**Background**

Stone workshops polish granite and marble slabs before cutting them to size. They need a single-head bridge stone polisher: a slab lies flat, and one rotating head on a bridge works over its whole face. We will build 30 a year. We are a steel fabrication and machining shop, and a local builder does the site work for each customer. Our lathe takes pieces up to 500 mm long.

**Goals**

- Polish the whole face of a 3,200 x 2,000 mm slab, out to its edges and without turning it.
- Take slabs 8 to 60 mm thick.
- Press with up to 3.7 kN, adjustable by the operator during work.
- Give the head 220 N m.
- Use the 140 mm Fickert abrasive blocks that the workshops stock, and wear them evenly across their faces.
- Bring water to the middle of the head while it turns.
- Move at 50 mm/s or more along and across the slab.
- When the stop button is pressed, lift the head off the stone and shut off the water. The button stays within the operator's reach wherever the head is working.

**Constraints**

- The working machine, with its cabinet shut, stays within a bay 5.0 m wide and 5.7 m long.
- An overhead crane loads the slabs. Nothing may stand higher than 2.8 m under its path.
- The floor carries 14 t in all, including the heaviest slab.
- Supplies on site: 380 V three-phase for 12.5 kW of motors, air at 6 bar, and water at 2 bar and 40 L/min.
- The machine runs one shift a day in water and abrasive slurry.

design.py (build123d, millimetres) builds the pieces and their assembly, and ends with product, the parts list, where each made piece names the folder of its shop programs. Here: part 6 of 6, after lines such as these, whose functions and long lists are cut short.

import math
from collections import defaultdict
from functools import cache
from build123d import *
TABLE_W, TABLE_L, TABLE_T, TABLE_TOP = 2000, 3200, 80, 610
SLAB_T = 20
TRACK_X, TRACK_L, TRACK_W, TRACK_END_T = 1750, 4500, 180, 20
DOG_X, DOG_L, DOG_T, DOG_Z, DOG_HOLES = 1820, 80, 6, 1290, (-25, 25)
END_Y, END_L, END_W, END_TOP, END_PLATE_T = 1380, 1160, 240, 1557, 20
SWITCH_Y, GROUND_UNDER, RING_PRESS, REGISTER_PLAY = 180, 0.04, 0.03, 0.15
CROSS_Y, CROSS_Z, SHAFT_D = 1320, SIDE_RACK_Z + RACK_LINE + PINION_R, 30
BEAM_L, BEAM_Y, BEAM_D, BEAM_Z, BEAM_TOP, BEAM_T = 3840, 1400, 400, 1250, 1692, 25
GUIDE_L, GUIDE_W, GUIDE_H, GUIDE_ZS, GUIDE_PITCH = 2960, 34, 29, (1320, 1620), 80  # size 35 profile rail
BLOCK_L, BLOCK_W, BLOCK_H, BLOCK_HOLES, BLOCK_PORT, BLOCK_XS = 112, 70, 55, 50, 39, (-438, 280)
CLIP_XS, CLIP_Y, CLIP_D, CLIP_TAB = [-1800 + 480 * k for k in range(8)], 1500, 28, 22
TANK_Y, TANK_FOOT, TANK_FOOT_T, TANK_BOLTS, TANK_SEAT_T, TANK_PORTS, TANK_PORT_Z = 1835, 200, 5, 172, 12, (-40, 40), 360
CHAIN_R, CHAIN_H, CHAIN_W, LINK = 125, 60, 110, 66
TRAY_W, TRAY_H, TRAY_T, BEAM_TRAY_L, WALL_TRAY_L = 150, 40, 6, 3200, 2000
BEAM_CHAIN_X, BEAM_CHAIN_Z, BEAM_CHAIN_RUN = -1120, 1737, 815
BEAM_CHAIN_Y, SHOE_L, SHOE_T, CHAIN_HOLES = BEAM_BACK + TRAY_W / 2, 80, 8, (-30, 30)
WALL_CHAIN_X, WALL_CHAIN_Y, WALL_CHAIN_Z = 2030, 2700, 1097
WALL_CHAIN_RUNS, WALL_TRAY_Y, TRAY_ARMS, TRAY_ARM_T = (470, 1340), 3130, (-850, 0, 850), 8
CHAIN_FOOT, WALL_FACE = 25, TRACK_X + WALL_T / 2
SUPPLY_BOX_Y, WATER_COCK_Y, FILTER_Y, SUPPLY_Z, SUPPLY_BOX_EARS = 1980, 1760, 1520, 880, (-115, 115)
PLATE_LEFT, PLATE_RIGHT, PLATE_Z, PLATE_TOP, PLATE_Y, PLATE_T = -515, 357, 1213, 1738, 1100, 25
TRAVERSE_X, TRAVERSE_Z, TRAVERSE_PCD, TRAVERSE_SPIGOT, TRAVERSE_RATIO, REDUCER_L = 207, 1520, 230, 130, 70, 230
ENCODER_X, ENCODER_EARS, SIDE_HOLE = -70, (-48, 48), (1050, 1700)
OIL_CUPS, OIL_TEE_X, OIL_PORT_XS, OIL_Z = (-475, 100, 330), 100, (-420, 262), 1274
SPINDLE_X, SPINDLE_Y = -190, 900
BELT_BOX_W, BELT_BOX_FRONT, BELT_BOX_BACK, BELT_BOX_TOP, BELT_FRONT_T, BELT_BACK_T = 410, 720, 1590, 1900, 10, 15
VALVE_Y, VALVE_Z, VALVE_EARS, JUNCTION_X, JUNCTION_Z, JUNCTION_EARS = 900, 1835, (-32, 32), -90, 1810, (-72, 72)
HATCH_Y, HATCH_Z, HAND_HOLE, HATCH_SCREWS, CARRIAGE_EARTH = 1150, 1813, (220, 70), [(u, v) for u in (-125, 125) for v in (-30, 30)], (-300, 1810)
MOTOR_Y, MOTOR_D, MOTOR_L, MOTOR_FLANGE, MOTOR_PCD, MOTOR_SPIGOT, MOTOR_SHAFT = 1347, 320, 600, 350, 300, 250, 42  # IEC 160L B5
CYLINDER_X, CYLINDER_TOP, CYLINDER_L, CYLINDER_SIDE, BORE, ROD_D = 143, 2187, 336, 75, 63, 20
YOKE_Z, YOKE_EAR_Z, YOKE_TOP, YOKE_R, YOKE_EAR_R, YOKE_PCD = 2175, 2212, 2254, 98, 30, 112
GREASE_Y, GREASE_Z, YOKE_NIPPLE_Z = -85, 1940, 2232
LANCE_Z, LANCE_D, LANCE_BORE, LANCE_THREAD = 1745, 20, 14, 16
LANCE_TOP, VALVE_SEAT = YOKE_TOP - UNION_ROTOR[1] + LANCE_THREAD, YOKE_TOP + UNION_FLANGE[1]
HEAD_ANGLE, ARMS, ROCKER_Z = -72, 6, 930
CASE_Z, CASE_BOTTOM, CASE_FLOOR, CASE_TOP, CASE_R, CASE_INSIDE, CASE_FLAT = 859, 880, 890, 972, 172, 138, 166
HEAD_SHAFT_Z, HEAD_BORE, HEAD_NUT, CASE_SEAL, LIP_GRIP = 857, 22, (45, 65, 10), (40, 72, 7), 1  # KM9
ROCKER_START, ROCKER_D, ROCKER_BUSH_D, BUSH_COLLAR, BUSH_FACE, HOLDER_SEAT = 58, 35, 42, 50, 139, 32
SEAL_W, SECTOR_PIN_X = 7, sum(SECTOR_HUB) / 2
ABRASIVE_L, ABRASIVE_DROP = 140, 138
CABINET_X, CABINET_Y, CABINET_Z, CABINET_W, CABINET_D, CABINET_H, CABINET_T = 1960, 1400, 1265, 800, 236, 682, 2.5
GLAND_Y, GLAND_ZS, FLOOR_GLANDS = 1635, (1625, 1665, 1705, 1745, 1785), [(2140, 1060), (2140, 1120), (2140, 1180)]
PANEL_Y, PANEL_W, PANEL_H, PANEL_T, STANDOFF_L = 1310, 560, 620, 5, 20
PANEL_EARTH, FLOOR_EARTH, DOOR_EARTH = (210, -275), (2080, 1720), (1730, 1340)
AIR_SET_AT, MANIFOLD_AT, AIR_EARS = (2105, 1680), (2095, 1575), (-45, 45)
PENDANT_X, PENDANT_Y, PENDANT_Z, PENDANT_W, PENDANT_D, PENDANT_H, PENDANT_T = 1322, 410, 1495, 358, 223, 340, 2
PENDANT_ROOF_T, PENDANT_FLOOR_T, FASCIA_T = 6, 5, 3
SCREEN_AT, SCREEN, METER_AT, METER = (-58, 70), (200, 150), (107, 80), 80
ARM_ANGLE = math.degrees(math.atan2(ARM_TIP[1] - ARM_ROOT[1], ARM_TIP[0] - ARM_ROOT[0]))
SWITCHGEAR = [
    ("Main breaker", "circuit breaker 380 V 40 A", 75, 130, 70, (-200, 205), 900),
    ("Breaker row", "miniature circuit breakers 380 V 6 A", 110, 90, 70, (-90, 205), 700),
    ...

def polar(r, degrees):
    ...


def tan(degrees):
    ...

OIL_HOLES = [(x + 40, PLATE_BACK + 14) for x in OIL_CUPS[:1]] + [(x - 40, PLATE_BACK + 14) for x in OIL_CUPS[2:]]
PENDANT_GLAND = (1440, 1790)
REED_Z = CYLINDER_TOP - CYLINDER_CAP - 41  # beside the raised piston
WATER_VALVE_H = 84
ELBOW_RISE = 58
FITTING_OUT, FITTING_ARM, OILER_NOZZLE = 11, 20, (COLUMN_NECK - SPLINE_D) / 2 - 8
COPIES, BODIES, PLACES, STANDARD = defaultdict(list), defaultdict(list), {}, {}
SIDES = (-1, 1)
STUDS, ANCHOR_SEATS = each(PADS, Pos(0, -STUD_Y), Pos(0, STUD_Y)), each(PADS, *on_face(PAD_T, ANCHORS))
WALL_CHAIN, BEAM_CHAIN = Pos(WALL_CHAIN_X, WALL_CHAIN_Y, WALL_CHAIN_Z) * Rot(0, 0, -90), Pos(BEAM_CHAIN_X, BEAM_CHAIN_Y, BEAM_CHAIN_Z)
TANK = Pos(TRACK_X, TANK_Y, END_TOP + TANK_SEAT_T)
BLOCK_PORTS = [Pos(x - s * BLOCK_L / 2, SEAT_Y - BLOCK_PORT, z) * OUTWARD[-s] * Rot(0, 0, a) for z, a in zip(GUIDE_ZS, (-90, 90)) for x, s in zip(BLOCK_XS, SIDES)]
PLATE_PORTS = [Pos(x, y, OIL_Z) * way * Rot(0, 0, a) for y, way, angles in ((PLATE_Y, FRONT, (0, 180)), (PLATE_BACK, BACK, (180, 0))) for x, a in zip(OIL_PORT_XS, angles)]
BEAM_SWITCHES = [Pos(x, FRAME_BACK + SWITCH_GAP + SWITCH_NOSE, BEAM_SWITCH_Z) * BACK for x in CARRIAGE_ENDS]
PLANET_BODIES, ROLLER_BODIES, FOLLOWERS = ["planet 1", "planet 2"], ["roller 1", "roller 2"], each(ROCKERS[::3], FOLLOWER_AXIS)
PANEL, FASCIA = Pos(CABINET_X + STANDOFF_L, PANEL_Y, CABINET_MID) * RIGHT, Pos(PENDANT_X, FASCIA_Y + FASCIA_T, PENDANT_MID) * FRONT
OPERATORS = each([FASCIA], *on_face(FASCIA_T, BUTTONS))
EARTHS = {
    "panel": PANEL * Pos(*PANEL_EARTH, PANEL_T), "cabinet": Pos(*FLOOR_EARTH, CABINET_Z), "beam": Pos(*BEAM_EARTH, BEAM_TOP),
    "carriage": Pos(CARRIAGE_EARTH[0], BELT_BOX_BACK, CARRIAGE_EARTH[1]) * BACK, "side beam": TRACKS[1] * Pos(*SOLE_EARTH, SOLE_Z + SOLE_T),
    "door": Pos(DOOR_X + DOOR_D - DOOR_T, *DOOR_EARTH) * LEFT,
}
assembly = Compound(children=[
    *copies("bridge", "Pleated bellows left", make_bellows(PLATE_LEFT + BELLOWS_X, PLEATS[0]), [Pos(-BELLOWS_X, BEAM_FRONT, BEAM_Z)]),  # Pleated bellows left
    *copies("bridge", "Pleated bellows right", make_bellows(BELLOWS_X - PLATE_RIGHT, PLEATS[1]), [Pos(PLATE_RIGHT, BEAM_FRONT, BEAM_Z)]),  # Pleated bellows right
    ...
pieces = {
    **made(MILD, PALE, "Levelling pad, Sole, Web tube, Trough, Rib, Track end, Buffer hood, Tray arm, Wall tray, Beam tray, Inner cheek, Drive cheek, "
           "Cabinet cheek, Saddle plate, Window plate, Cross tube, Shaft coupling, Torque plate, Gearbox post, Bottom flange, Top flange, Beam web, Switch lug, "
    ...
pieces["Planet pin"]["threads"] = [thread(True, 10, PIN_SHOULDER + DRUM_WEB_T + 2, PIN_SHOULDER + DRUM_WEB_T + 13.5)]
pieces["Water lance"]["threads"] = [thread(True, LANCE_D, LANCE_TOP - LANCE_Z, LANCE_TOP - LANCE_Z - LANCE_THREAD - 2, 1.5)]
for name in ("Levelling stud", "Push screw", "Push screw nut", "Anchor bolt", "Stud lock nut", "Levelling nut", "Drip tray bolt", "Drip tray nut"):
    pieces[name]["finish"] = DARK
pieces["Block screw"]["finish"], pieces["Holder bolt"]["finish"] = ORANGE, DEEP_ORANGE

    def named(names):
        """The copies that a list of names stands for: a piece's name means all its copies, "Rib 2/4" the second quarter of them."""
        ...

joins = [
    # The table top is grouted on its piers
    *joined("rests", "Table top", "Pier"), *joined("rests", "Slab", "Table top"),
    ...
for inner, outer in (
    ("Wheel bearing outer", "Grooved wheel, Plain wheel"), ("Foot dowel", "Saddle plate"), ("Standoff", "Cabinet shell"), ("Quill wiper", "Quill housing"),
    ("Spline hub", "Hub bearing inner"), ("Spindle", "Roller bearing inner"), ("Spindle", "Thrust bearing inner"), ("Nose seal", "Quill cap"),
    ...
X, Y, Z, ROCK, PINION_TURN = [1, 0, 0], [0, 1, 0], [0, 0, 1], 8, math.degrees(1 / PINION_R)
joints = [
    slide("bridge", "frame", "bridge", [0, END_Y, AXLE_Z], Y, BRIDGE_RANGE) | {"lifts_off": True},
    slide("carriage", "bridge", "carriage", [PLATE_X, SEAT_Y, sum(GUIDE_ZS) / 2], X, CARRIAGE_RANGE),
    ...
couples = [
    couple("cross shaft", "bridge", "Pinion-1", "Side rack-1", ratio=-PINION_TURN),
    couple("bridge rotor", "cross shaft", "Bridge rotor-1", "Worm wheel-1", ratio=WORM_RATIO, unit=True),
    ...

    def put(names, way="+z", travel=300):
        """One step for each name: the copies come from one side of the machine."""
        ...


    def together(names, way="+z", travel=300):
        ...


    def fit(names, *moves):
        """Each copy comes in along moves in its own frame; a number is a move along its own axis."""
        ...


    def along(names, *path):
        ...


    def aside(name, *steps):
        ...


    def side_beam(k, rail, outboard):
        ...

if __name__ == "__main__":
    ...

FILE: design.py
    def end_carriage(k, wheel_name, outer_cheek, stub_name, scraper_name, outboard, inboard):
        wheels = []
        for n in (1, 2):
            w = 2 * (k - 1) + n
            wheels += aside(
                f"wheel set {w}", put(f"{wheel_name}-{n}"), together(f"Wheel bearing inner-{2 * w - 1}, Wheel bearing outer-{2 * w - 1}", inboard), put(f"Bearing spacer-{w}", outboard),
                together(f"Wheel bearing inner-{2 * w}, Wheel bearing outer-{2 * w}", outboard),
            ) + put(f"@wheel set {w}, Axle spacer {w}/4", "-z") + put(f"Axle-{w}", outboard) + put(f"Keeper-{w}") + put(f"Keeper screw {w}/4", outboard)
        return aside(
            f"end carriage {k}", put(f"Saddle plate-{k}, Inner cheek-{k}, {outer_cheek}", "-z"), fit(f"Window plate {k}/2"), wheels, fit(f"{scraper_name}, Scraper washer {k}/2, Scraper screw {k}/2"),
            aside(f"stub {k}", put(stub_name), fit(f"Stub key-{2 * k}", (30, 0, 0)), put(f"Pinion-{k}", outboard, 500), fit(f"Pinion set screw-{k}")), put(f"@stub {k}", outboard, 700),
            together(f"Bearing unit-{2 * k - 1}, Bearing insert-{2 * k - 1}", inboard), together(f"Bearing unit-{2 * k}, Bearing insert-{2 * k}", outboard, 400),
            fit(f"Bearing unit bolt {k}/2, Insert set screw {k}/2"), fit(f"Stub key-{2 * k - 1}", (30, 0, 0)),
        ) + put(f"@end carriage {k}", outboard, 400) + put(f"Foot dowel {k}/2, Foot bolt {k}/2") + fit(f"Coupling set screw-{k}", 160)

    foundation = (
        put("Left wall, Right wall, Pier, Table top, Levelling pad, Anchor washer, Anchor bolt") + fit("Push screw nut, Push screw")
        + put("Levelling stud, Stud lock nut, Levelling nut") + side_beam(1, "Hexagon rail", "-x") + side_beam(2, "Flat rail", "+x")
        + [step for side, copy in zip([-1, 1] * len(STUDS), COPIES["Clamping nut"]) for step in fit(copy, 30, (0, 80 * side, 0))]
        + put("Buffer hood, Hood washer, Hood screw") + put("Switch dog, Dog screw", "+x")
        + aside("wall tray", put("Wall tray"), put("Tray arm", "-z")) + put("@wall tray, Tray anchor, Supply box, Supply box anchor, Filter regulator, Water cock, Fitting anchor", "+x")
        + put("Earth stud-5", "+z", 20)
    )
    covered = [copy for copy in COPIES["Guide screw"] if min(abs(PLACES[copy].position.X - x) for x in BLOCK_XS) < BLOCK_L / 2 + 8]
    guide_screws = together(", ".join(copy for copy in COPIES["Guide screw"] if copy not in covered), "-y")
    guide_screws += [together(", ".join(covered), "-y")[0] | {"aside": {block: [2 * BLOCK_L, 0, 0] for block in COPIES["Guide block"]}}]
    bridge = aside(
        "bridge",
        put("Bottom flange, Bulkhead, Beam web, Top flange, Switch lug"), put("Beam foot", "-z"), fit("Beam cap"),
        put("Guide seat, Rack seat, Beam frame, Buffer lug", "-y"), put("Beam tray", "+y"),
        fit("Carriage limit switch, Beam buffer, Cable clip, Clip screw, Earth stud-3"),
        together("Guide rail, Guide block", "-y"), guide_screws, fit("Block elbow", 20), put("Beam rack, Beam rack screw", "-y"),
        aside("cross tube", put("Cross tube"), fit("Shaft coupling")), put("@cross tube", "+x", 3600),
        end_carriage(1, "Grooved wheel", "Drive cheek", "Drive stub", "Hexagon scraper", "-x", "+x"),
        end_carriage(2, "Plain wheel", "Cabinet cheek", "Idle stub", "Flat scraper", "+x", "-x"),
        put("Tank seat, Air tank, Tank bolt"),
        put("Cabinet post, Bridge limit switch", "+x"), fit("Gearbox key", (30, 0, 0)),
        aside("bridge drive", together("Worm gearbox, Worm wheel, Bridge motor, Bridge rotor"), put("Torque plate, Gearbox screw", "+x")),
        put("Gearbox post, @bridge drive, Post bolt", "-x"), fit("Worm wheel set screw", 200), together("Bridge encoder, Bridge encoder hub", "-x"), put("Encoder screw 1/2", "-x"),
    ) + put("@bridge", "+z", 600)
    quill = aside(
        "quill",
        put("Spindle"), together("Thrust bearing inner, Thrust bearing outer"), put("Bearing nut"), fit("Muff key-1", (30, 0, 0)), put("Muff"),
        aside("spline shaft", put("Spline shaft"), fit("Muff key-2", (30, 0, 0))), put("@spline shaft"), fit("Muff set screw"),
        put("Quill", "-z", 600), put("Quill spacer", "+z", 600), together("Roller bearing inner, Roller bearing outer", "-z"), fit("Nose key", (12, 0, 0), -80),
    )
    carriage = aside(
        "carriage",
        put("Carriage plate, Carriage frame, Carriage pan, Carriage hood", "+y"), put("Box side, Box floor, Box flange", "-y"),
        put("Deck, Belt box side, Valve side, Belt box front, Belt box back, Chain bracket"),
        fit("Side grommet, Hood grommet, Earth stud-4", 30), aside("drip tray", put("Drip tray"), fit("Drip tray end")),
        put("@drip tray, Drip tray seal, Drip tray bolt"), put("Drip tray nut", "-z"), fit("Oil elbow 2/2"),
        along("Hub housing", (0, 0, -45), (0, -400, 0)), along("Hub housing bolt", (0, 0, -45), (0, -400, 0)),
        aside("quill housing", put("Quill housing, Quill wiper", "-z")), along("@quill housing", (0, 0, 170), (0, -400, 0)), along("Housing bolt", (0, 0, 145), (0, -400, 0)),
        fit("Grease nipple-2", 15, (0, 40, 0)),
        aside("hub", put("Spline hub"), together("Hub bearing inner-1, Hub bearing outer-1", "-z"), fit("Pulley key", (30, 0, 0)), put("Spindle pulley"), fit("Pulley set screw-1"),
              together("Hub bearing inner-2, Hub bearing outer-2")), put("@hub"),
        aside("main motor", together("Spindle motor, Spindle rotor"), put("Motor pulley", "-z"), fit("Pulley set screw-2"), put("Motor plate", "-z"), fit("Motor bolt", 42, (100, 0, 0))),
        # The endless belts are laid into their grooves while the roof is off and the motor stands forward; they are tensioned once the column holds the hub
        put("@main motor"), [{"put": [belt], "in_place": "wound"} for belt in COPIES["Belt"]],
        put("Roof dowel, Belt box roof, Roof screw, Column, Column bolt"), put("Spline oiler", "-y"),
        put("Tension screw", "+y"), put("Motor plate washer, Motor plate screw"), put("Belt hatch, Hatch screw", "-x"),
        aside("yoke", put("Yoke"), put("Cylinder hanger", "-z"),
              *(aside(f"cylinder {k}", together(f"Lift cylinder-{k}, Piston rod-{k}"), put(f"Cylinder flange-{k}, Cylinder screw {k}/2")) + put(f"@cylinder {k}", "-z") for k in (1, 2)),
              put("Head-up switch", "+x"), put("Cylinder bolt")),
        put("@yoke", "+z", 650), put("Yoke screw, Yoke plug"), fit("Grease nipple-1"),
        along("Crosshead", (0, 0, -45), (0, -400, 0)), along("Rod nut", (0, 0, -25), (0, -400, 0)), along("V-ring", (0, 0, 5), (0, -400, 0)),
        quill, put("@quill", "-z", 900), along("Crosshead bolt-2", (0, 0, 37), (90, 0, 0), (0, -400, 0)),
        along("Crosshead bolt-1, Crosshead bolt-3", (0, 0, 37), (0, -400, 0)), along("Crosshead bolt 2/2", (0, 0, 37), (0, -400, 0)),
        put("Upper boot clip, Boot, Lower boot clip", "-z"),
        aside("quill cap", put("Quill cap, Nose seal", "-z")), put("@quill cap, Quill cap screw", "-z"), put("Nose flange, Nose nut, Water O-ring", "-z"),
        put("Head shaft, Head flange bolt", "-z"), put("Water liner", "+z", 1300),
        aside("lance", together("Rotary water joint, Union rotor"), put("Water lance", "-z"), put("Lance O-ring-2, Lance O-ring-1", "-z")),
        put("@lance", "+z", 650), put("Union screw"), fit("Lance screw", 80), together("Water valve, Valve handle"), put("Hose elbow"),
        aside("drum", put("Head drum, Drum seal"), put("Seal track", "-z"),
              *(aside(f"planet {k}", put(f"Planet-{k}, Planet bush-{k}"), put(f"Planet thrust washer-{k}, Planet pin-{k}", "-z")) + put(f"@planet {k}", "-z") for k in (1, 2)),
              put("Planet washer, Planet nut, Filler plug")),
        put("@drum", "-z"), fit("Drum bolt", 37, (50, 0, 0), (0, 0, -400)), fit("Gear key", (12, 0, 0), -200), put("Drive gear, Thrust washer-2", "-z"),
        aside("lid", put("Head lid, Lid seal")), put("@lid", "-z"),
        aside("cam", put("Cam gear, Cam bush, Cam, Cam screw", "-z")), put("@cam, Thrust washer-1", "-z"), fit("Coupling key", (30, 0, 0)),
        aside("head case", put("Head case, Thrust plate, Rubber coupling, Coupling bolt"), fit("Rocker bush", CASE_FLAT - SEAL_W - BUSH_FACE + 1, (0, 120, 0)), fit("Rocker seal", -80),
              aside("sectors", put("Sector-1"), fit("Sector-2, Sector-3, Sector-4, Sector-5, Sector-6", (80, 0, 0)), fit("Follower spacer"),
                    *(along(f"Cam follower-{k}, Follower roller-{k}", Plane(place).z_dir * 60) for k, place in enumerate(FOLLOWERS, 1)), fit("Follower nut", 30)),
              put("@sectors"), fit("Drain plug"),
              fit("Rocker shaft", 180), put("Sector pin, Lid O-ring"), fit("Holder key", (30, 0, 0)), fit("Tool holder", (160, 0, 0)), fit("Holder cap, Holder bolt")),
        put("@head case, Head nut, Case seal", "-z"), fit("Lid screw", 27, (120, 0, 0), (0, 0, -300)),
        *(aside(f"guard {k}", put(f"Guard plate-{k}"), put(f"Guard shell-{k}, Guard skirt-{k}", "-z")) + along(f"@guard {k}", (0, 0, 8), (0, away, 0)) for k, away in ((1, -400), (2, 400))),
        fit("Guard screw", 18, (250, 0, 0)),
        put("Oil cup"), put("Lift valve, Valve screw", "+x"), put("Junction box, Junction screw", "+y"),
    )
    cabinet = aside(
        "cabinet",
        put("Cabinet shell, Cabinet roof"), put("Cabinet floor", "-z"), put("Cabinet rim", "+x"), put("Hinge pin", "+y"), put("Standoff", "-x"), fit("Earth stud-2"),
        fit("Cable gland 1/9, Cable gland 2/9, Cable gland 3/9, Cable gland 4/9, Cable gland 5/9, Cable gland 6/9, Cable gland 7/9, Cable gland 8/9"),
        *(fit(copy, 30) for copy in COPIES["Gland nut"][:-1]), put("Air set, Switch manifold, Air unit screw", "-y"), fit("Air unit nut", 20),
    )
    panel = aside("panel", put("Mounting panel, " + ", ".join(name for name, *_ in SWITCHGEAR) + ", Switchgear screw, Earth stud-1", "+x"))
    door = aside(
        "door", put("Cabinet door"), put("Hinge eye", "+y"), put("Door earth stud, Door seal", "-x"),
        together("Lock barrel, Lock spindle", "+x"), put("Lock nut, Lock cam, Lock screw", "-x"),
    )
    pendant = aside(
        "pendant",
        put("Pendant shell, Pendant roof"), put("Pendant floor", "-z"), put("Pendant rim", "-y"), put("Cable gland-9", "+y"), put("Gland nut-9", "-y"),
        put("Pendant elbow"), along("Elbow screw 2/2", (0, 0, -40), (0, -300, 0)),
        aside("fascia", put("Fascia"), together("Touch panel, Display", "-y"), together("Ammeter, Ammeter dial", "-y"), put("Instrument screw", "+y"),
              put("Stop button, Green button, Selector, Red button, White button", "-y"), put("Contact block", "+y")),
        put("@fascia, Fascia screw", "-y"),
    )
    order = (
        foundation + together("Cable drag chain long, Cabinet chain shoe") + put("Chain foot screw 1/2", "+z", 30) + bridge
        + together("Cable drag chain short, Carriage chain shoe") + put("Chain foot screw 2/2", "+z", 30)
        + carriage + put("@carriage", "-y", 1400) + put("Block screw", "-y", 500) + put("Carriage shoe screw")
        + aside("traverse drive", together("Traverse reducer, Traverse output, Traverse motor, Traverse rotor"), put("Pinion-3", "+y"), fit("Pinion set screw-3"))
        + put("@traverse drive", "-y") + fit("Reducer bolt", 42, (30, 0, 0), 700)
        + aside("traverse encoder", together("Traverse encoder, Traverse encoder shaft"), put("Encoder pinion", "+y"), fit("Encoder set screw"))
        + put("@traverse encoder, Encoder screw 2/2, Front cover, Oil elbow-1, Oil elbow-2, Oil tee", "-y", 500) + fit("Cover screw", 30)
        + put("Pleated bellows left, Pleated bellows right, Bellows clamp", "-y") + fit("Bellows screw", 16)
        + cabinet + put("@cabinet, Cabinet washer, Cabinet bolt", "+x") + put("Cabinet shoe screw", "+z", 30) + panel + put("@panel, Panel screw", "+x")
        + put("Root elbow") + along("Elbow screw 1/2", (0, 0, -40), (300, 0, 0)) + fit("Pendant arm") + pendant
        + along("@pendant", (*polar(120, ARM_ANGLE), 0)) + put("Arm set screw")
        + door + along("@door", (0, 0, 26), (0, 20, 0), (100, 0, 0)) + fit("Abrasive block", (-76, 0, 0), -60) + put("Slab", "-y", 3400)
    )

    # ------------------------------------------------------------ Cables and hoses

    def line(d, finish, *stations):
        """A cable through its corners, rounded to four diameters; a body's name holds for the corners after it."""
        corners = []
        for station in stations:
            if isinstance(station, str):
                body = station
            else:
                corners.append((body, Vector(station)))
        runs = [after - before for (_, before), (_, after) in zip(corners, corners[1:])]
        through = [(*corners[0], runs[0])]
        for (body, at), come, go in zip(corners[1:], runs, runs[1:]):
            back = min(max(4 * d * tan(come.get_angle(go) / 2), 4 * d), 0.49 * come.length, 0.49 * go.length)
            through += [(body, at - come.normalized() * back, come), (body, at + go.normalized() * back, go)]
        through.append((*corners[-1], runs[-1]))
        return {"d": d, "finish": finish, "through": [[body, [round(n, 1) for n in at], [round(n, 3) for n in way.normalized()]] for body, at, way in through]}

    def short_bend(d, finish, start, corner, end):
        """One bend between two fittings of the carriage."""
        ends = ((start, corner - start), (end, end - corner))
        return {"d": d, "finish": finish, "through": [["carriage", [round(n, 1) for n in at], [round(n, 3) for n in way.normalized()]] for at, way in ends]}

    def outlet(fitting, beyond=0):
        """A point on the axis of an oil elbow's outlet."""
        return (fitting * Pos(FITTING_ARM + beyond, 0, FITTING_OUT)).position

    def in_chain(chain, runs, lane, fixed, moving):
        """The corners of a lane of a drag chain, from its foot to its shoe."""
        reach = CHAIN_R / math.cos(math.pi / 8)
        path = [(runs[0] + 80, -CHAIN_R), *(polar(reach, 247.5 - 45 * k) for k in range(4)), (runs[1] + 60, CHAIN_R)]
        corners = [(chain * Pos(u, lane, v)).position for u, v in path]
        return [fixed, *corners[:3], moving, *corners[3:]]

    def along_wall(lane):
        return in_chain(WALL_CHAIN, WALL_CHAIN_RUNS, lane, "frame", "bridge")

    def along_beam(lane):
        return [(BEAM_TRAY_L / 2, BEAM_CHAIN_Y + lane, BEAM_CHAIN_Z - CHAIN_R), *in_chain(BEAM_CHAIN, [BEAM_CHAIN_RUN] * 2, lane, "bridge", "carriage")]

    DUCT_X = CABINET_X + 195

    def terminal(name, end, k):
        """The mouth of a terminal, counted from the middle of its row at the top (+1) or bottom (-1), and the corner before it."""
        _, _, width, height, depth, (u, v), _ = next(unit for unit in SWITCHGEAR if unit[0] == name)
        mouth = (PANEL * Pos(u + 15 * k + 7.5 * (1 - int(width / 15) % 2), v + end * 0.4 * height, PANEL_T + 0.6 * depth)).position
        return [mouth, Vector(DUCT_X, mouth.Y, mouth.Z)]

    def wire(d, finish, start, end):
        return line(d, finish, "bridge", *terminal(*start), *terminal(*end)[::-1])

    def out_at_back(k, start, side=0):
        z = GLAND_ZS[k]
        return ["bridge", *terminal(*start), (DUCT_X, GLAND_Y + side, z), (CABINET_X - 100, GLAND_Y + side, z)]

    def in_at_floor(k, end, side=0):
        x, y = FLOOR_GLANDS[k]
        return [(x, y + side, CABINET_Z - 110), (x, y + side, CABINET_Z + 50), *terminal(*end)[::-1]]

    def from_wall(x, y, z, lane):
        """Out of the underside of a unit on the wall, and up to a lane of the long chain."""
        return ["frame", (x, y, z), (x, y, z - 150), (WALL_CHAIN_X + lane, y, z - 150), (WALL_CHAIN_X + lane, y + 40, WALL_CHAIN_Z - CHAIN_R), *along_wall(lane)]

    def in_clips(dy, dz, end):
        """From the cabinet along the top of the beam to x = end."""
        y, z = CLIP_Y + dy, BEAM_TOP + CLIP_D / 2 + dz
        return [(1760, y + 90, z + 45), (1660, y, z), (end, y, z)]

    def lug(name):
        """The last two corners of an earth wire."""
        return [(EARTHS[name] * Pos(0, 0, z)).position for z in (55, 18)]

    def from_junction_box(k, x, z):
        gland = (JUNCTION_X + 41 * k, BELT_BOX_BACK + 24)
        return ["carriage", (*gland, JUNCTION_Z - 55), (*gland, JUNCTION_Z - 95), (x, gland[1] + 20, JUNCTION_Z - 95), (x, 1560, z)]

    def in_pendant_to(place, depth):
        back = (place * Pos(0, 0, -depth)).position
        return ["bridge", (PENDANT_GLAND[0], PENDANT_Y + 30, PENDANT_GLAND[1]), (PENDANT_GLAND[0], PENDANT_Y - 60, PENDANT_GLAND[1]), back + Vector(0, 60, 0), back]

    POWER, SIGNAL, AIR, WATER, OIL = "black rubber", "grey plastic", "black plastic", "#c5d8d6 plastic", "#6b6257 plastic"
    EARTH = "#9ab82a plastic"
    LEFT_ROD, RIGHT_ROD, SHOE_Z = SPINDLE_X - CYLINDER_X, SPINDLE_X + CYLINDER_X, BEAM_CHAIN_Z + CHAIN_R
    TOP_PORT, RISER = (SPINDLE_Y + 55.5, CYLINDER_TOP - 16), (SPINDLE_Y + 33, CYLINDER_TOP - CYLINDER_L + 70)
    OIL_Y, CUP_Z = PLATE_Y - 11, PLATE_TOP + 13
    TANK_OUT, TANK_IN = ((TANK * Pos(x, 0, TANK_PORT_Z)).position for x in TANK_PORTS)

    # Rails
    #   380 V, 3 phases and earth, 28 A: lockable isolator, 5 x 6 mm2 in the long chain, main breaker 40 A.
    #   Earth: from the isolator's bar to the side beam, and from the terminal strip's bar to panel, cabinet, door, beam and motors; the carriage takes it from the main motor.
    #   380 V switched, 27 A: line contactor pair, whose coils the safety relay feeds; the stop button opens both of its channels. Each inverter has a 6 A breaker.
    #   Breaker, contactors and starter are linked by three single 6 mm2 cores, good for 41 A; the breaker row's feeds are 3 x 6 mm2.
    #   24 V, 5 A: power supply behind a 6 A breaker; feeds safety relay, controller, touch panel, sensors and brakes.
    #   24 V switched, 1 A: a contact of the safety relay feeds the common of the valves' outputs, so the stop button cuts the lift and the water whatever the controller does.
    # Loads
    #   Spindle motor, 24 A: star-delta starter with overload relay, 7 x 4 mm2 in the short chain; one phase passes through the current transformer, whose 1 A goes by the terminal strip to the ammeter.
    #   Traverse motor, 2 A, and its brake: traverse inverter and its brake output, 6 x 1.5 mm2 in the short chain.
    #   Bridge motor, 2 A, and its brake: bridge inverter and its brake output, 6 x 1.5 mm2 along the beam.
    #   The motors' fans sit on their shafts. The shut cabinet sheds its 170 W through 1.8 m2 of wall, 17 K above the room.
    #   Lift valve and water valve, 0.3 A each: controller outputs on the switched 24 V, 18 x 0.5 mm2 to the junction box. Without current the head rises and the water stops.
    #   Traverse encoder and head-up switch: controller counter 2 and input 1, by the same cable.
    #   Bridge encoder and carriage limit switches: counter 1 and inputs 2 and 3, along the beam.
    #   Bridge limit switches, air pressure and water flow: inputs 4 to 7, through the cabinet's floor.
    #   Touch panel, stop button, push buttons and selectors: serial port, safety relay and inputs 8 to 14, in the pendant's conduit. The safety relay reports a stop to input 15.
    cables = [
        line(18, POWER, *from_wall(WALL_FACE + 44, SUPPLY_BOX_Y, SUPPLY_Z - 105, 30), *in_at_floor(2, ("Main breaker", 1, 0))),
        *(wire(5, POWER, ("Main breaker", -1, k), ("Line contactor", 1, k)) for k in range(3)),
        wire(13, POWER, ("Main breaker", -1, -2), ("Breaker row", 1, -2)),
        wire(5, POWER, ("Breaker row", -1, 3), ("Power supply", 1, -1)),
        *(wire(5, POWER, ("Line contactor", -1, k), ("Spindle starter", 1, k + 2)) for k in range(2)),
        wire(5, POWER, ("Line contactor", -1, 2), ("Current transformer", 1, -1)),
        wire(5, POWER, ("Current transformer", 1, 1), ("Spindle starter", 1, 4)),
        wire(6, SIGNAL, ("Current transformer", -1, 0), ("Terminal strip", 1, 4)),
        wire(13, POWER, ("Line contactor", -1, -2), ("Breaker row", 1, 2)),
        wire(5, POWER, ("Breaker row", -1, -2), ("Bridge inverter", 1, 0)),
        wire(5, POWER, ("Breaker row", -1, 0), ("Traverse inverter", 1, 0)),
        wire(4, "blue plastic", ("Power supply", -1, 0), ("Safety relay", 1, -1)),
        wire(4, "blue plastic", ("Power supply", -1, -2), ("Controller", 1, 5)),
        wire(4, "blue plastic", ("Safety relay", 1, 1), ("Line contactor", 1, -3)),
        wire(4, "blue plastic", ("Safety relay", -1, 0), ("Terminal strip", 1, -6)),
        wire(4, "blue plastic", ("Safety relay", -1, 1), ("Controller", 1, 0)),
        wire(4, SIGNAL, ("Safety relay", -1, -1), ("Controller", 1, -2)),
        wire(4, SIGNAL, ("Controller", 1, -4), ("Bridge inverter", -1, -2)),
        wire(4, SIGNAL, ("Controller", 1, 2), ("Traverse inverter", -1, -2)),
        wire(4, SIGNAL, ("Controller", 1, 4), ("Spindle starter", -1, -5)),
        wire(6, SIGNAL, ("Controller", -1, 5), ("Terminal strip", -1, -7)),
        line(5, EARTH, "bridge", (*FLOOR_GLANDS[2], CABINET_Z - 20), (*FLOOR_GLANDS[2], CABINET_Z + 50), *terminal("Terminal strip", -1, 4)[::-1]),
        line(5, EARTH, "bridge", *terminal("Terminal strip", -1, 8), (DUCT_X, *[*EARTHS["panel"].position][1:]), *lug("panel")),
        line(5, EARTH, "bridge", *terminal("Terminal strip", -1, 7), (DUCT_X, FLOOR_EARTH[1], CABINET_Z + 55), *lug("cabinet")),
        line(5, EARTH, "bridge", *lug("cabinet")[::-1], (FLOOR_EARTH[0], 1770, 1440), "door", *lug("door")),
        line(5, EARTH, *out_at_back(3, ("Terminal strip", 1, 8), -7), *lug("beam")),
        line(5, EARTH, "carriage", (SPINDLE_X - 80, MOTOR_Y + 190, 2140), (CARRIAGE_EARTH[0], MOTOR_Y + 190, 2140), (CARRIAGE_EARTH[0], 1645, 1950), *lug("carriage")),
        line(5, EARTH, "frame", *((WALL_FACE + 44, y, SUPPLY_Z - z) for y, z in ((SUPPLY_BOX_Y - 67, 105), (SUPPLY_BOX_Y - 67, 150), (1825, 150))), (1875, 1800, 1195), *lug("side beam")),
        line(18, POWER, *out_at_back(2, ("Spindle starter", -1, 4)), *along_beam(-36), (SPINDLE_X, 1700, SHOE_Z + 90), (SPINDLE_X, 1700, 2146), (SPINDLE_X, MOTOR_Y + 227, 2146)),
        line(11, POWER, *out_at_back(1, ("Traverse inverter", -1, 1)), *along_beam(-20), (40, 1660, SHOE_Z), (40, 1400, 1775), (40, 1000, 1775), (95, 830, 1680), (130, 740, 1630), (184, 740, 1615)),
        line(12, SIGNAL, *out_at_back(0, ("Terminal strip", 1, 6)), *along_beam(-7), (-180, 1680, 1700), (JUNCTION_X - 41, BELT_BOX_BACK + 24, 1700), (JUNCTION_X - 41, BELT_BOX_BACK + 24, JUNCTION_Z - 55)),
        line(12, POWER, *out_at_back(3, ("Bridge inverter", -1, 1), 3), *in_clips(-3, -4, -2000), (-2150, 1480, 1440), (-2205, 1320, 1490), (-2235, 1280, 1590), (-2158, 1262, 1600)),
        line(6, SIGNAL, *out_at_back(4, ("Controller", -1, -4), 6), *in_clips(7, -3, -1980), (-2132, 1450, 1480), (-2132, CROSS_Y, 1470), (-2132, CROSS_Y, CROSS_Z + 42)),
        *(line(5, SIGNAL, *out_at_back(4, ("Controller", -1, k), side), *in_clips(dy, 7, at.position.X), (at * Pos(0, 0, 33)).position)
          for at, k, side, dy in zip(BEAM_SWITCHES, (0, -2), (0, -6), (4, -3))),
        *(line(5, SIGNAL, "bridge", (1903, END_Y + s * SWITCH_Y, DOG_Z), (1935 + 5 * s, END_Y + s * SWITCH_Y, DOG_Z), (1935 + 5 * s, END_Y + s * SWITCH_Y, 1230),
               (1935 + 5 * s, 1120 + 6 * s, 1155), *in_at_floor(1, ("Controller", -1, 2 + s), 6 * s)) for s in SIDES),
        line(5, SIGNAL, "bridge", (2167, 966, 1570), (2167, 966, 1200), *in_at_floor(1, ("Controller", -1, 2))),
        line(28, POWER, "bridge", (PENDANT_GLAND[0], PENDANT_Y + 30, PENDANT_GLAND[1]), (PENDANT_GLAND[0], 570, PENDANT_GLAND[1]), (1721, 590, 1770), (1947, 760, 1655), (2075, 880, 1520),
             (2105, 900, 1300), (2125, 880, 1060), (*FLOOR_GLANDS[0], 1060), (*FLOOR_GLANDS[0], CABINET_Z - 35)),
        line(12, SIGNAL, "bridge", (*FLOOR_GLANDS[0], CABINET_Z - 35), *in_at_floor(0, ("Terminal strip", -1, -4))[1:]),
        line(5, SIGNAL, *in_pendant_to(FASCIA * Pos(*SCREEN_AT, FASCIA_T), 36)),
        line(4, SIGNAL, *in_pendant_to(FASCIA * Pos(*METER_AT, FASCIA_T), 40)),
        *(line(4, "blue plastic", *in_pendant_to(place, 44 + FASCIA_T)) for place in OPERATORS),
        line(5, SIGNAL, *from_junction_box(0, 24, 1762), (24, SIDE_HOLE[0] + 40, 1762), (30, *SIDE_HOLE), (-140, *SIDE_HOLE), (-150, 1078, TRAVERSE_Z), (ENCODER_X - 42, 1078, TRAVERSE_Z)),
        line(5, POWER, *from_junction_box(1, 24, 1800), (24, 1180, 1830), (112, 1010, 1883), (112, VALVE_Y + 13, 1883)),
        line(4, POWER, *from_junction_box(1, 22, 1850), (22, 1050, 1850), (22, 1020, 1930), (RIGHT_ROD + 42, 960, 2010), (RIGHT_ROD + 42, SPINDLE_Y, 2040), (RIGHT_ROD + 42, SPINDLE_Y, REED_Z)),
        line(5, POWER, *from_junction_box(0, 22, 1870), (22, 1100, 1870), (22, 1070, 1940), (-90, 1040, 2000), *((x, y, VALVE_SEAT + 46) for x, y in ((-90, 1020), (-100, SPINDLE_Y), (SPINDLE_X + 55, SPINDLE_Y)))),
        # Air: 6 bar from the filter regulator on the wall goes to the pressure switch and, through the tank, to the valve's lifting inlet; the regulator on the cabinet sets what its other inlet presses with.
        line(10, AIR, "frame", (WALL_FACE + 25, FILTER_Y + 26, SUPPLY_Z), (WALL_FACE + 25, FILTER_Y + 110, SUPPLY_Z), (WALL_CHAIN_X, FILTER_Y + 140, SUPPLY_Z + 30),
             (WALL_CHAIN_X, FILTER_Y + 260, WALL_CHAIN_Z - CHAIN_R), *along_wall(0), (WALL_CHAIN_X, 960, 1222), (2185, 940, 1300), (2195, 975, AIR_SET_AT[1]), (AIR_SET_AT[0] + 26, 975, AIR_SET_AT[1])),
        line(10, AIR, "bridge", (WALL_CHAIN_X, 1280, 1222), (1940, 1280, 1222), (1940, 1480, 1240), (1940, 1480, 2020), TANK_IN + Vector(0, 0, 91), TANK_IN),
        line(10, AIR, "bridge", TANK_OUT, TANK_OUT + Vector(0, 0, 91), (1620, 1705, 2020), *along_beam(18),
             (90, 1693, SHOE_Z), (90, 1400, 1760), (68, 1160, 1752), (74, 980, 1742), (95, VALVE_Y, 1745), (95, VALVE_Y, VALVE_Z - 36)),
        line(6, AIR, "bridge", (AIR_SET_AT[0] + 26, 955, 1665), (2167, 955, 1665), (2167, 966, 1604)),
        line(10, AIR, "bridge", (AIR_SET_AT[0] - 26, 975, AIR_SET_AT[1]), (2030, 975, AIR_SET_AT[1]), (1960, 975, 1600), (1780, 975, 1600), (1760, 1130, 1710), (1720, 1660, 1710), *along_beam(6),
             (75, 1685, SHOE_Z), (75, 1400, 1760), (55, 1160, 1755), (60, 980, 1745), (70, VALVE_Y, 1750), (70, VALVE_Y, VALVE_Z - 36)),
        line(14, AIR, "carriage", (55, VALVE_Y + 10, VALVE_Z + 36), (58, 925, 1970), (-5, 990, 2075), (RIGHT_ROD, 1030, TOP_PORT[1]), (RIGHT_ROD, *TOP_PORT)),
        line(8, AIR, "carriage", *((x, y, TOP_PORT[1]) for x, y in ((RIGHT_ROD, TOP_PORT[0]), (RIGHT_ROD - 10, 1015), (LEFT_ROD, 1015), (LEFT_ROD, TOP_PORT[0])))),
        line(8, AIR, "carriage", (55, VALVE_Y - 10, VALVE_Z + 36), (50, VALVE_Y - 10, 1930), (10, 965, 1960), (RIGHT_ROD, 960, 1965), (RIGHT_ROD, *RISER)),
        line(8, AIR, "carriage", (RIGHT_ROD, *RISER), (RIGHT_ROD, 955, 1945), (RIGHT_ROD - 20, 1010, 1945), (LEFT_ROD, 1010, 1945), (LEFT_ROD, 955, 1945), (LEFT_ROD, *RISER)),
        # Water: cock on the wall, flow switch on the cabinet, then valve, rotary union, lance, liner and head shaft
        line(22, POWER, *from_wall(WALL_FACE + 30, WATER_COCK_Y, SUPPLY_Z - 50, -30), (2010, 1000, 1210), (2060, 890, 1290), (2020, 890, 1430), (1905, 920, 1445), (1895, 966, 1589), (2000, 966, 1589)),
        line(18, POWER, "bridge", (2077, 976, 1534), (2070, 945, 1450), (1990, 930, 1485), (1915, 975, 1470), (1905, 1020, 1520), (1890, 1020, 1640), (1800, 1040, 1640), (1800, 1130, 1715),
             (1790, 1705, 1715), *along_beam(35)),
        line(24, WATER, "carriage", along_beam(35)[-1], (52, 1705, SHOE_Z + 30), (52, 1250, 1830), (60, 1020, 1810), (85, 965, 1880), (66, 925, 2075), (30, 910, 2210), (-40, SPINDLE_Y, 2325),
             (-110, SPINDLE_Y, 2400), (SPINDLE_X + 45, SPINDLE_Y, VALVE_SEAT + WATER_VALVE_H + ELBOW_RISE)),
        # Oil to the end caps of the four guide blocks: to the lower ones through the plate, to the upper ones through the hood
        line(6, OIL, "carriage", (OIL_TEE_X, PLATE_Y - 2, CUP_Z), (OIL_TEE_X, 1075, CUP_Z), (OIL_TEE_X, OIL_Y, 1690), (58, OIL_Y, 1590), (58, OIL_Y, 1450), (OIL_TEE_X, OIL_Y, 1370), (OIL_TEE_X, OIL_Y, OIL_Z + FITTING_ARM)),
        *(line(6, OIL, "carriage", (OIL_TEE_X + FITTING_ARM * s, OIL_Y, OIL_Z), outlet(port)) for s, port in zip(SIDES, PLATE_PORTS)),
        *(short_bend(6, OIL, outlet(port), outlet(block, GUIDE_ZS[0] - OIL_Z - FITTING_ARM), outlet(block)) for port, block in zip(PLATE_PORTS[2:], BLOCK_PORTS)),
        *(line(5, OIL, "carriage", (cup + (x - cup) * 0.3, PLATE_Y + 19.5, CUP_Z), (x, y, CUP_Z), (x, y, outlet(block, 50).Z), outlet(block, 50), outlet(block))
          for cup, (x, y), block in zip(OIL_CUPS[::2], OIL_HOLES, BLOCK_PORTS[2:])),
        # Oil from the yoke's nipple to a nozzle 1 mm off the splines; it runs down them into the hub, and that length of the shaft works in the hub when polishing
        line(8, "#e6e2c8 plastic", "carriage", (SPINDLE_X, SPINDLE_Y + GREASE_Y, YOKE_NIPPLE_Z - 10), (SPINDLE_X, SPINDLE_Y + GREASE_Y, GREASE_Z + 20)),
    ]

    # The head presses with 2.0 kN of weight + 6234 mm2 x the pressing air - 5605 mm2 x the counter-pressure of 2.2 bar,
    # so the cabinet's regulator sets 0.8 to 4.5 kN, of which friction in the splines can take 0.8. 6 bar lifts it with 3.4 kN.
    # It turns at 970 x 112 / 236 = 460 rpm, and each block rocks 6 degrees either way, 26 times a minute.
    TOOL_FACE, PRESS = ROCKER_Z - ABRASIVE_DROP, 3700
    ON_SLAB = TABLE_TOP + SLAB_T + 0.2 - TOOL_FACE

    product = {
        "name": "Single-head bridge stone polisher",
        "yearly": 30,
        "pieces": pieces,
        "bodies": {"frame": BODIES["frame"], **BODIES},
        "joins": joins,
        "joints": joints,
        "couples": couples,
        "followers": [{"joint": "rocker 1", "between": [follower, "Cam-1"], "pushed": True} for follower in COPIES["Follower roller"]],  # opposite, so they drive both ways
        "slings": [["Pleated bellows left-1", "bridge", "carriage"], ["Pleated bellows right-1", "bridge", "carriage"], ["Boot-1", "carriage", "quill"]],
        "drives": [
            {"joint": "bridge", "by": ["Bridge motor-1", "Bridge rotor-1"], "rated": 8100, "peak": 12000, "speed": 55, "brake": True},
            {"joint": "carriage", "by": ["Traverse motor-1", "Traverse rotor-1"], "rated": 7100, "peak": 10600, "speed": 63, "brake": True},
            {"joint": "lift", "by": ["Lift cylinder-1", "Piston rod-1"], "rated": 3360, "peak": PRESS, "speed": 60, "brake": True},
            {"joint": "spindle", "by": ["Spindle motor-1", "Spindle rotor-1"], "rated": 220, "peak": 440, "speed": 2700},
        ],
        "tools": [{"on": "Head case-1", "at": [SPINDLE_X, SPINDLE_Y, TOOL_FACE], "payload_kg": 6}],
        "cables": cables,
        "order": order,
        "show": [
            {"move": {"lift": ON_SLAB, "spindle": 360}, "seconds": 1.2},
            {"move": {"carriage": 700, "spindle": 1080}, "seconds": 1.3, "steady": True},
            {"move": {"bridge": 700, "spindle": 1800}, "seconds": 1.2, "steady": True},
            {"move": {"carriage": -600, "spindle": 2880}, "seconds": 1.8, "steady": True},
            {"move": {"bridge": 0, "carriage": 0, "lift": 0, "spindle": 3240}, "seconds": 1.5},
        ],
        "stands": False,
        "mounted": named("Left wall, Right wall, Pier"),
        # The beam's dowel holes are reamed through foot and saddle once the end carriages stand square on their rails.
        "tolerances": {"together": [["Saddle plate", "Beam foot"]]},
        "spec": {"size": [4340, TRACK_L, 2420], "grams": 12000000, "volts": 380, "watts": 12500,
                 "loads": [{"on": "Head case-1", "newtons": PRESS, "way": Z}, {"joint": "spindle", "newton_metres": 220}],
                 "flows": [{"of": "water", "bar": 2, "in": [SPINDLE_X, SPINDLE_Y, YOKE_TOP], "out": [SPINDLE_X, SPINDLE_Y, HEAD_SHAFT_Z + 3], "bore": LANCE_BORE}]},
    }
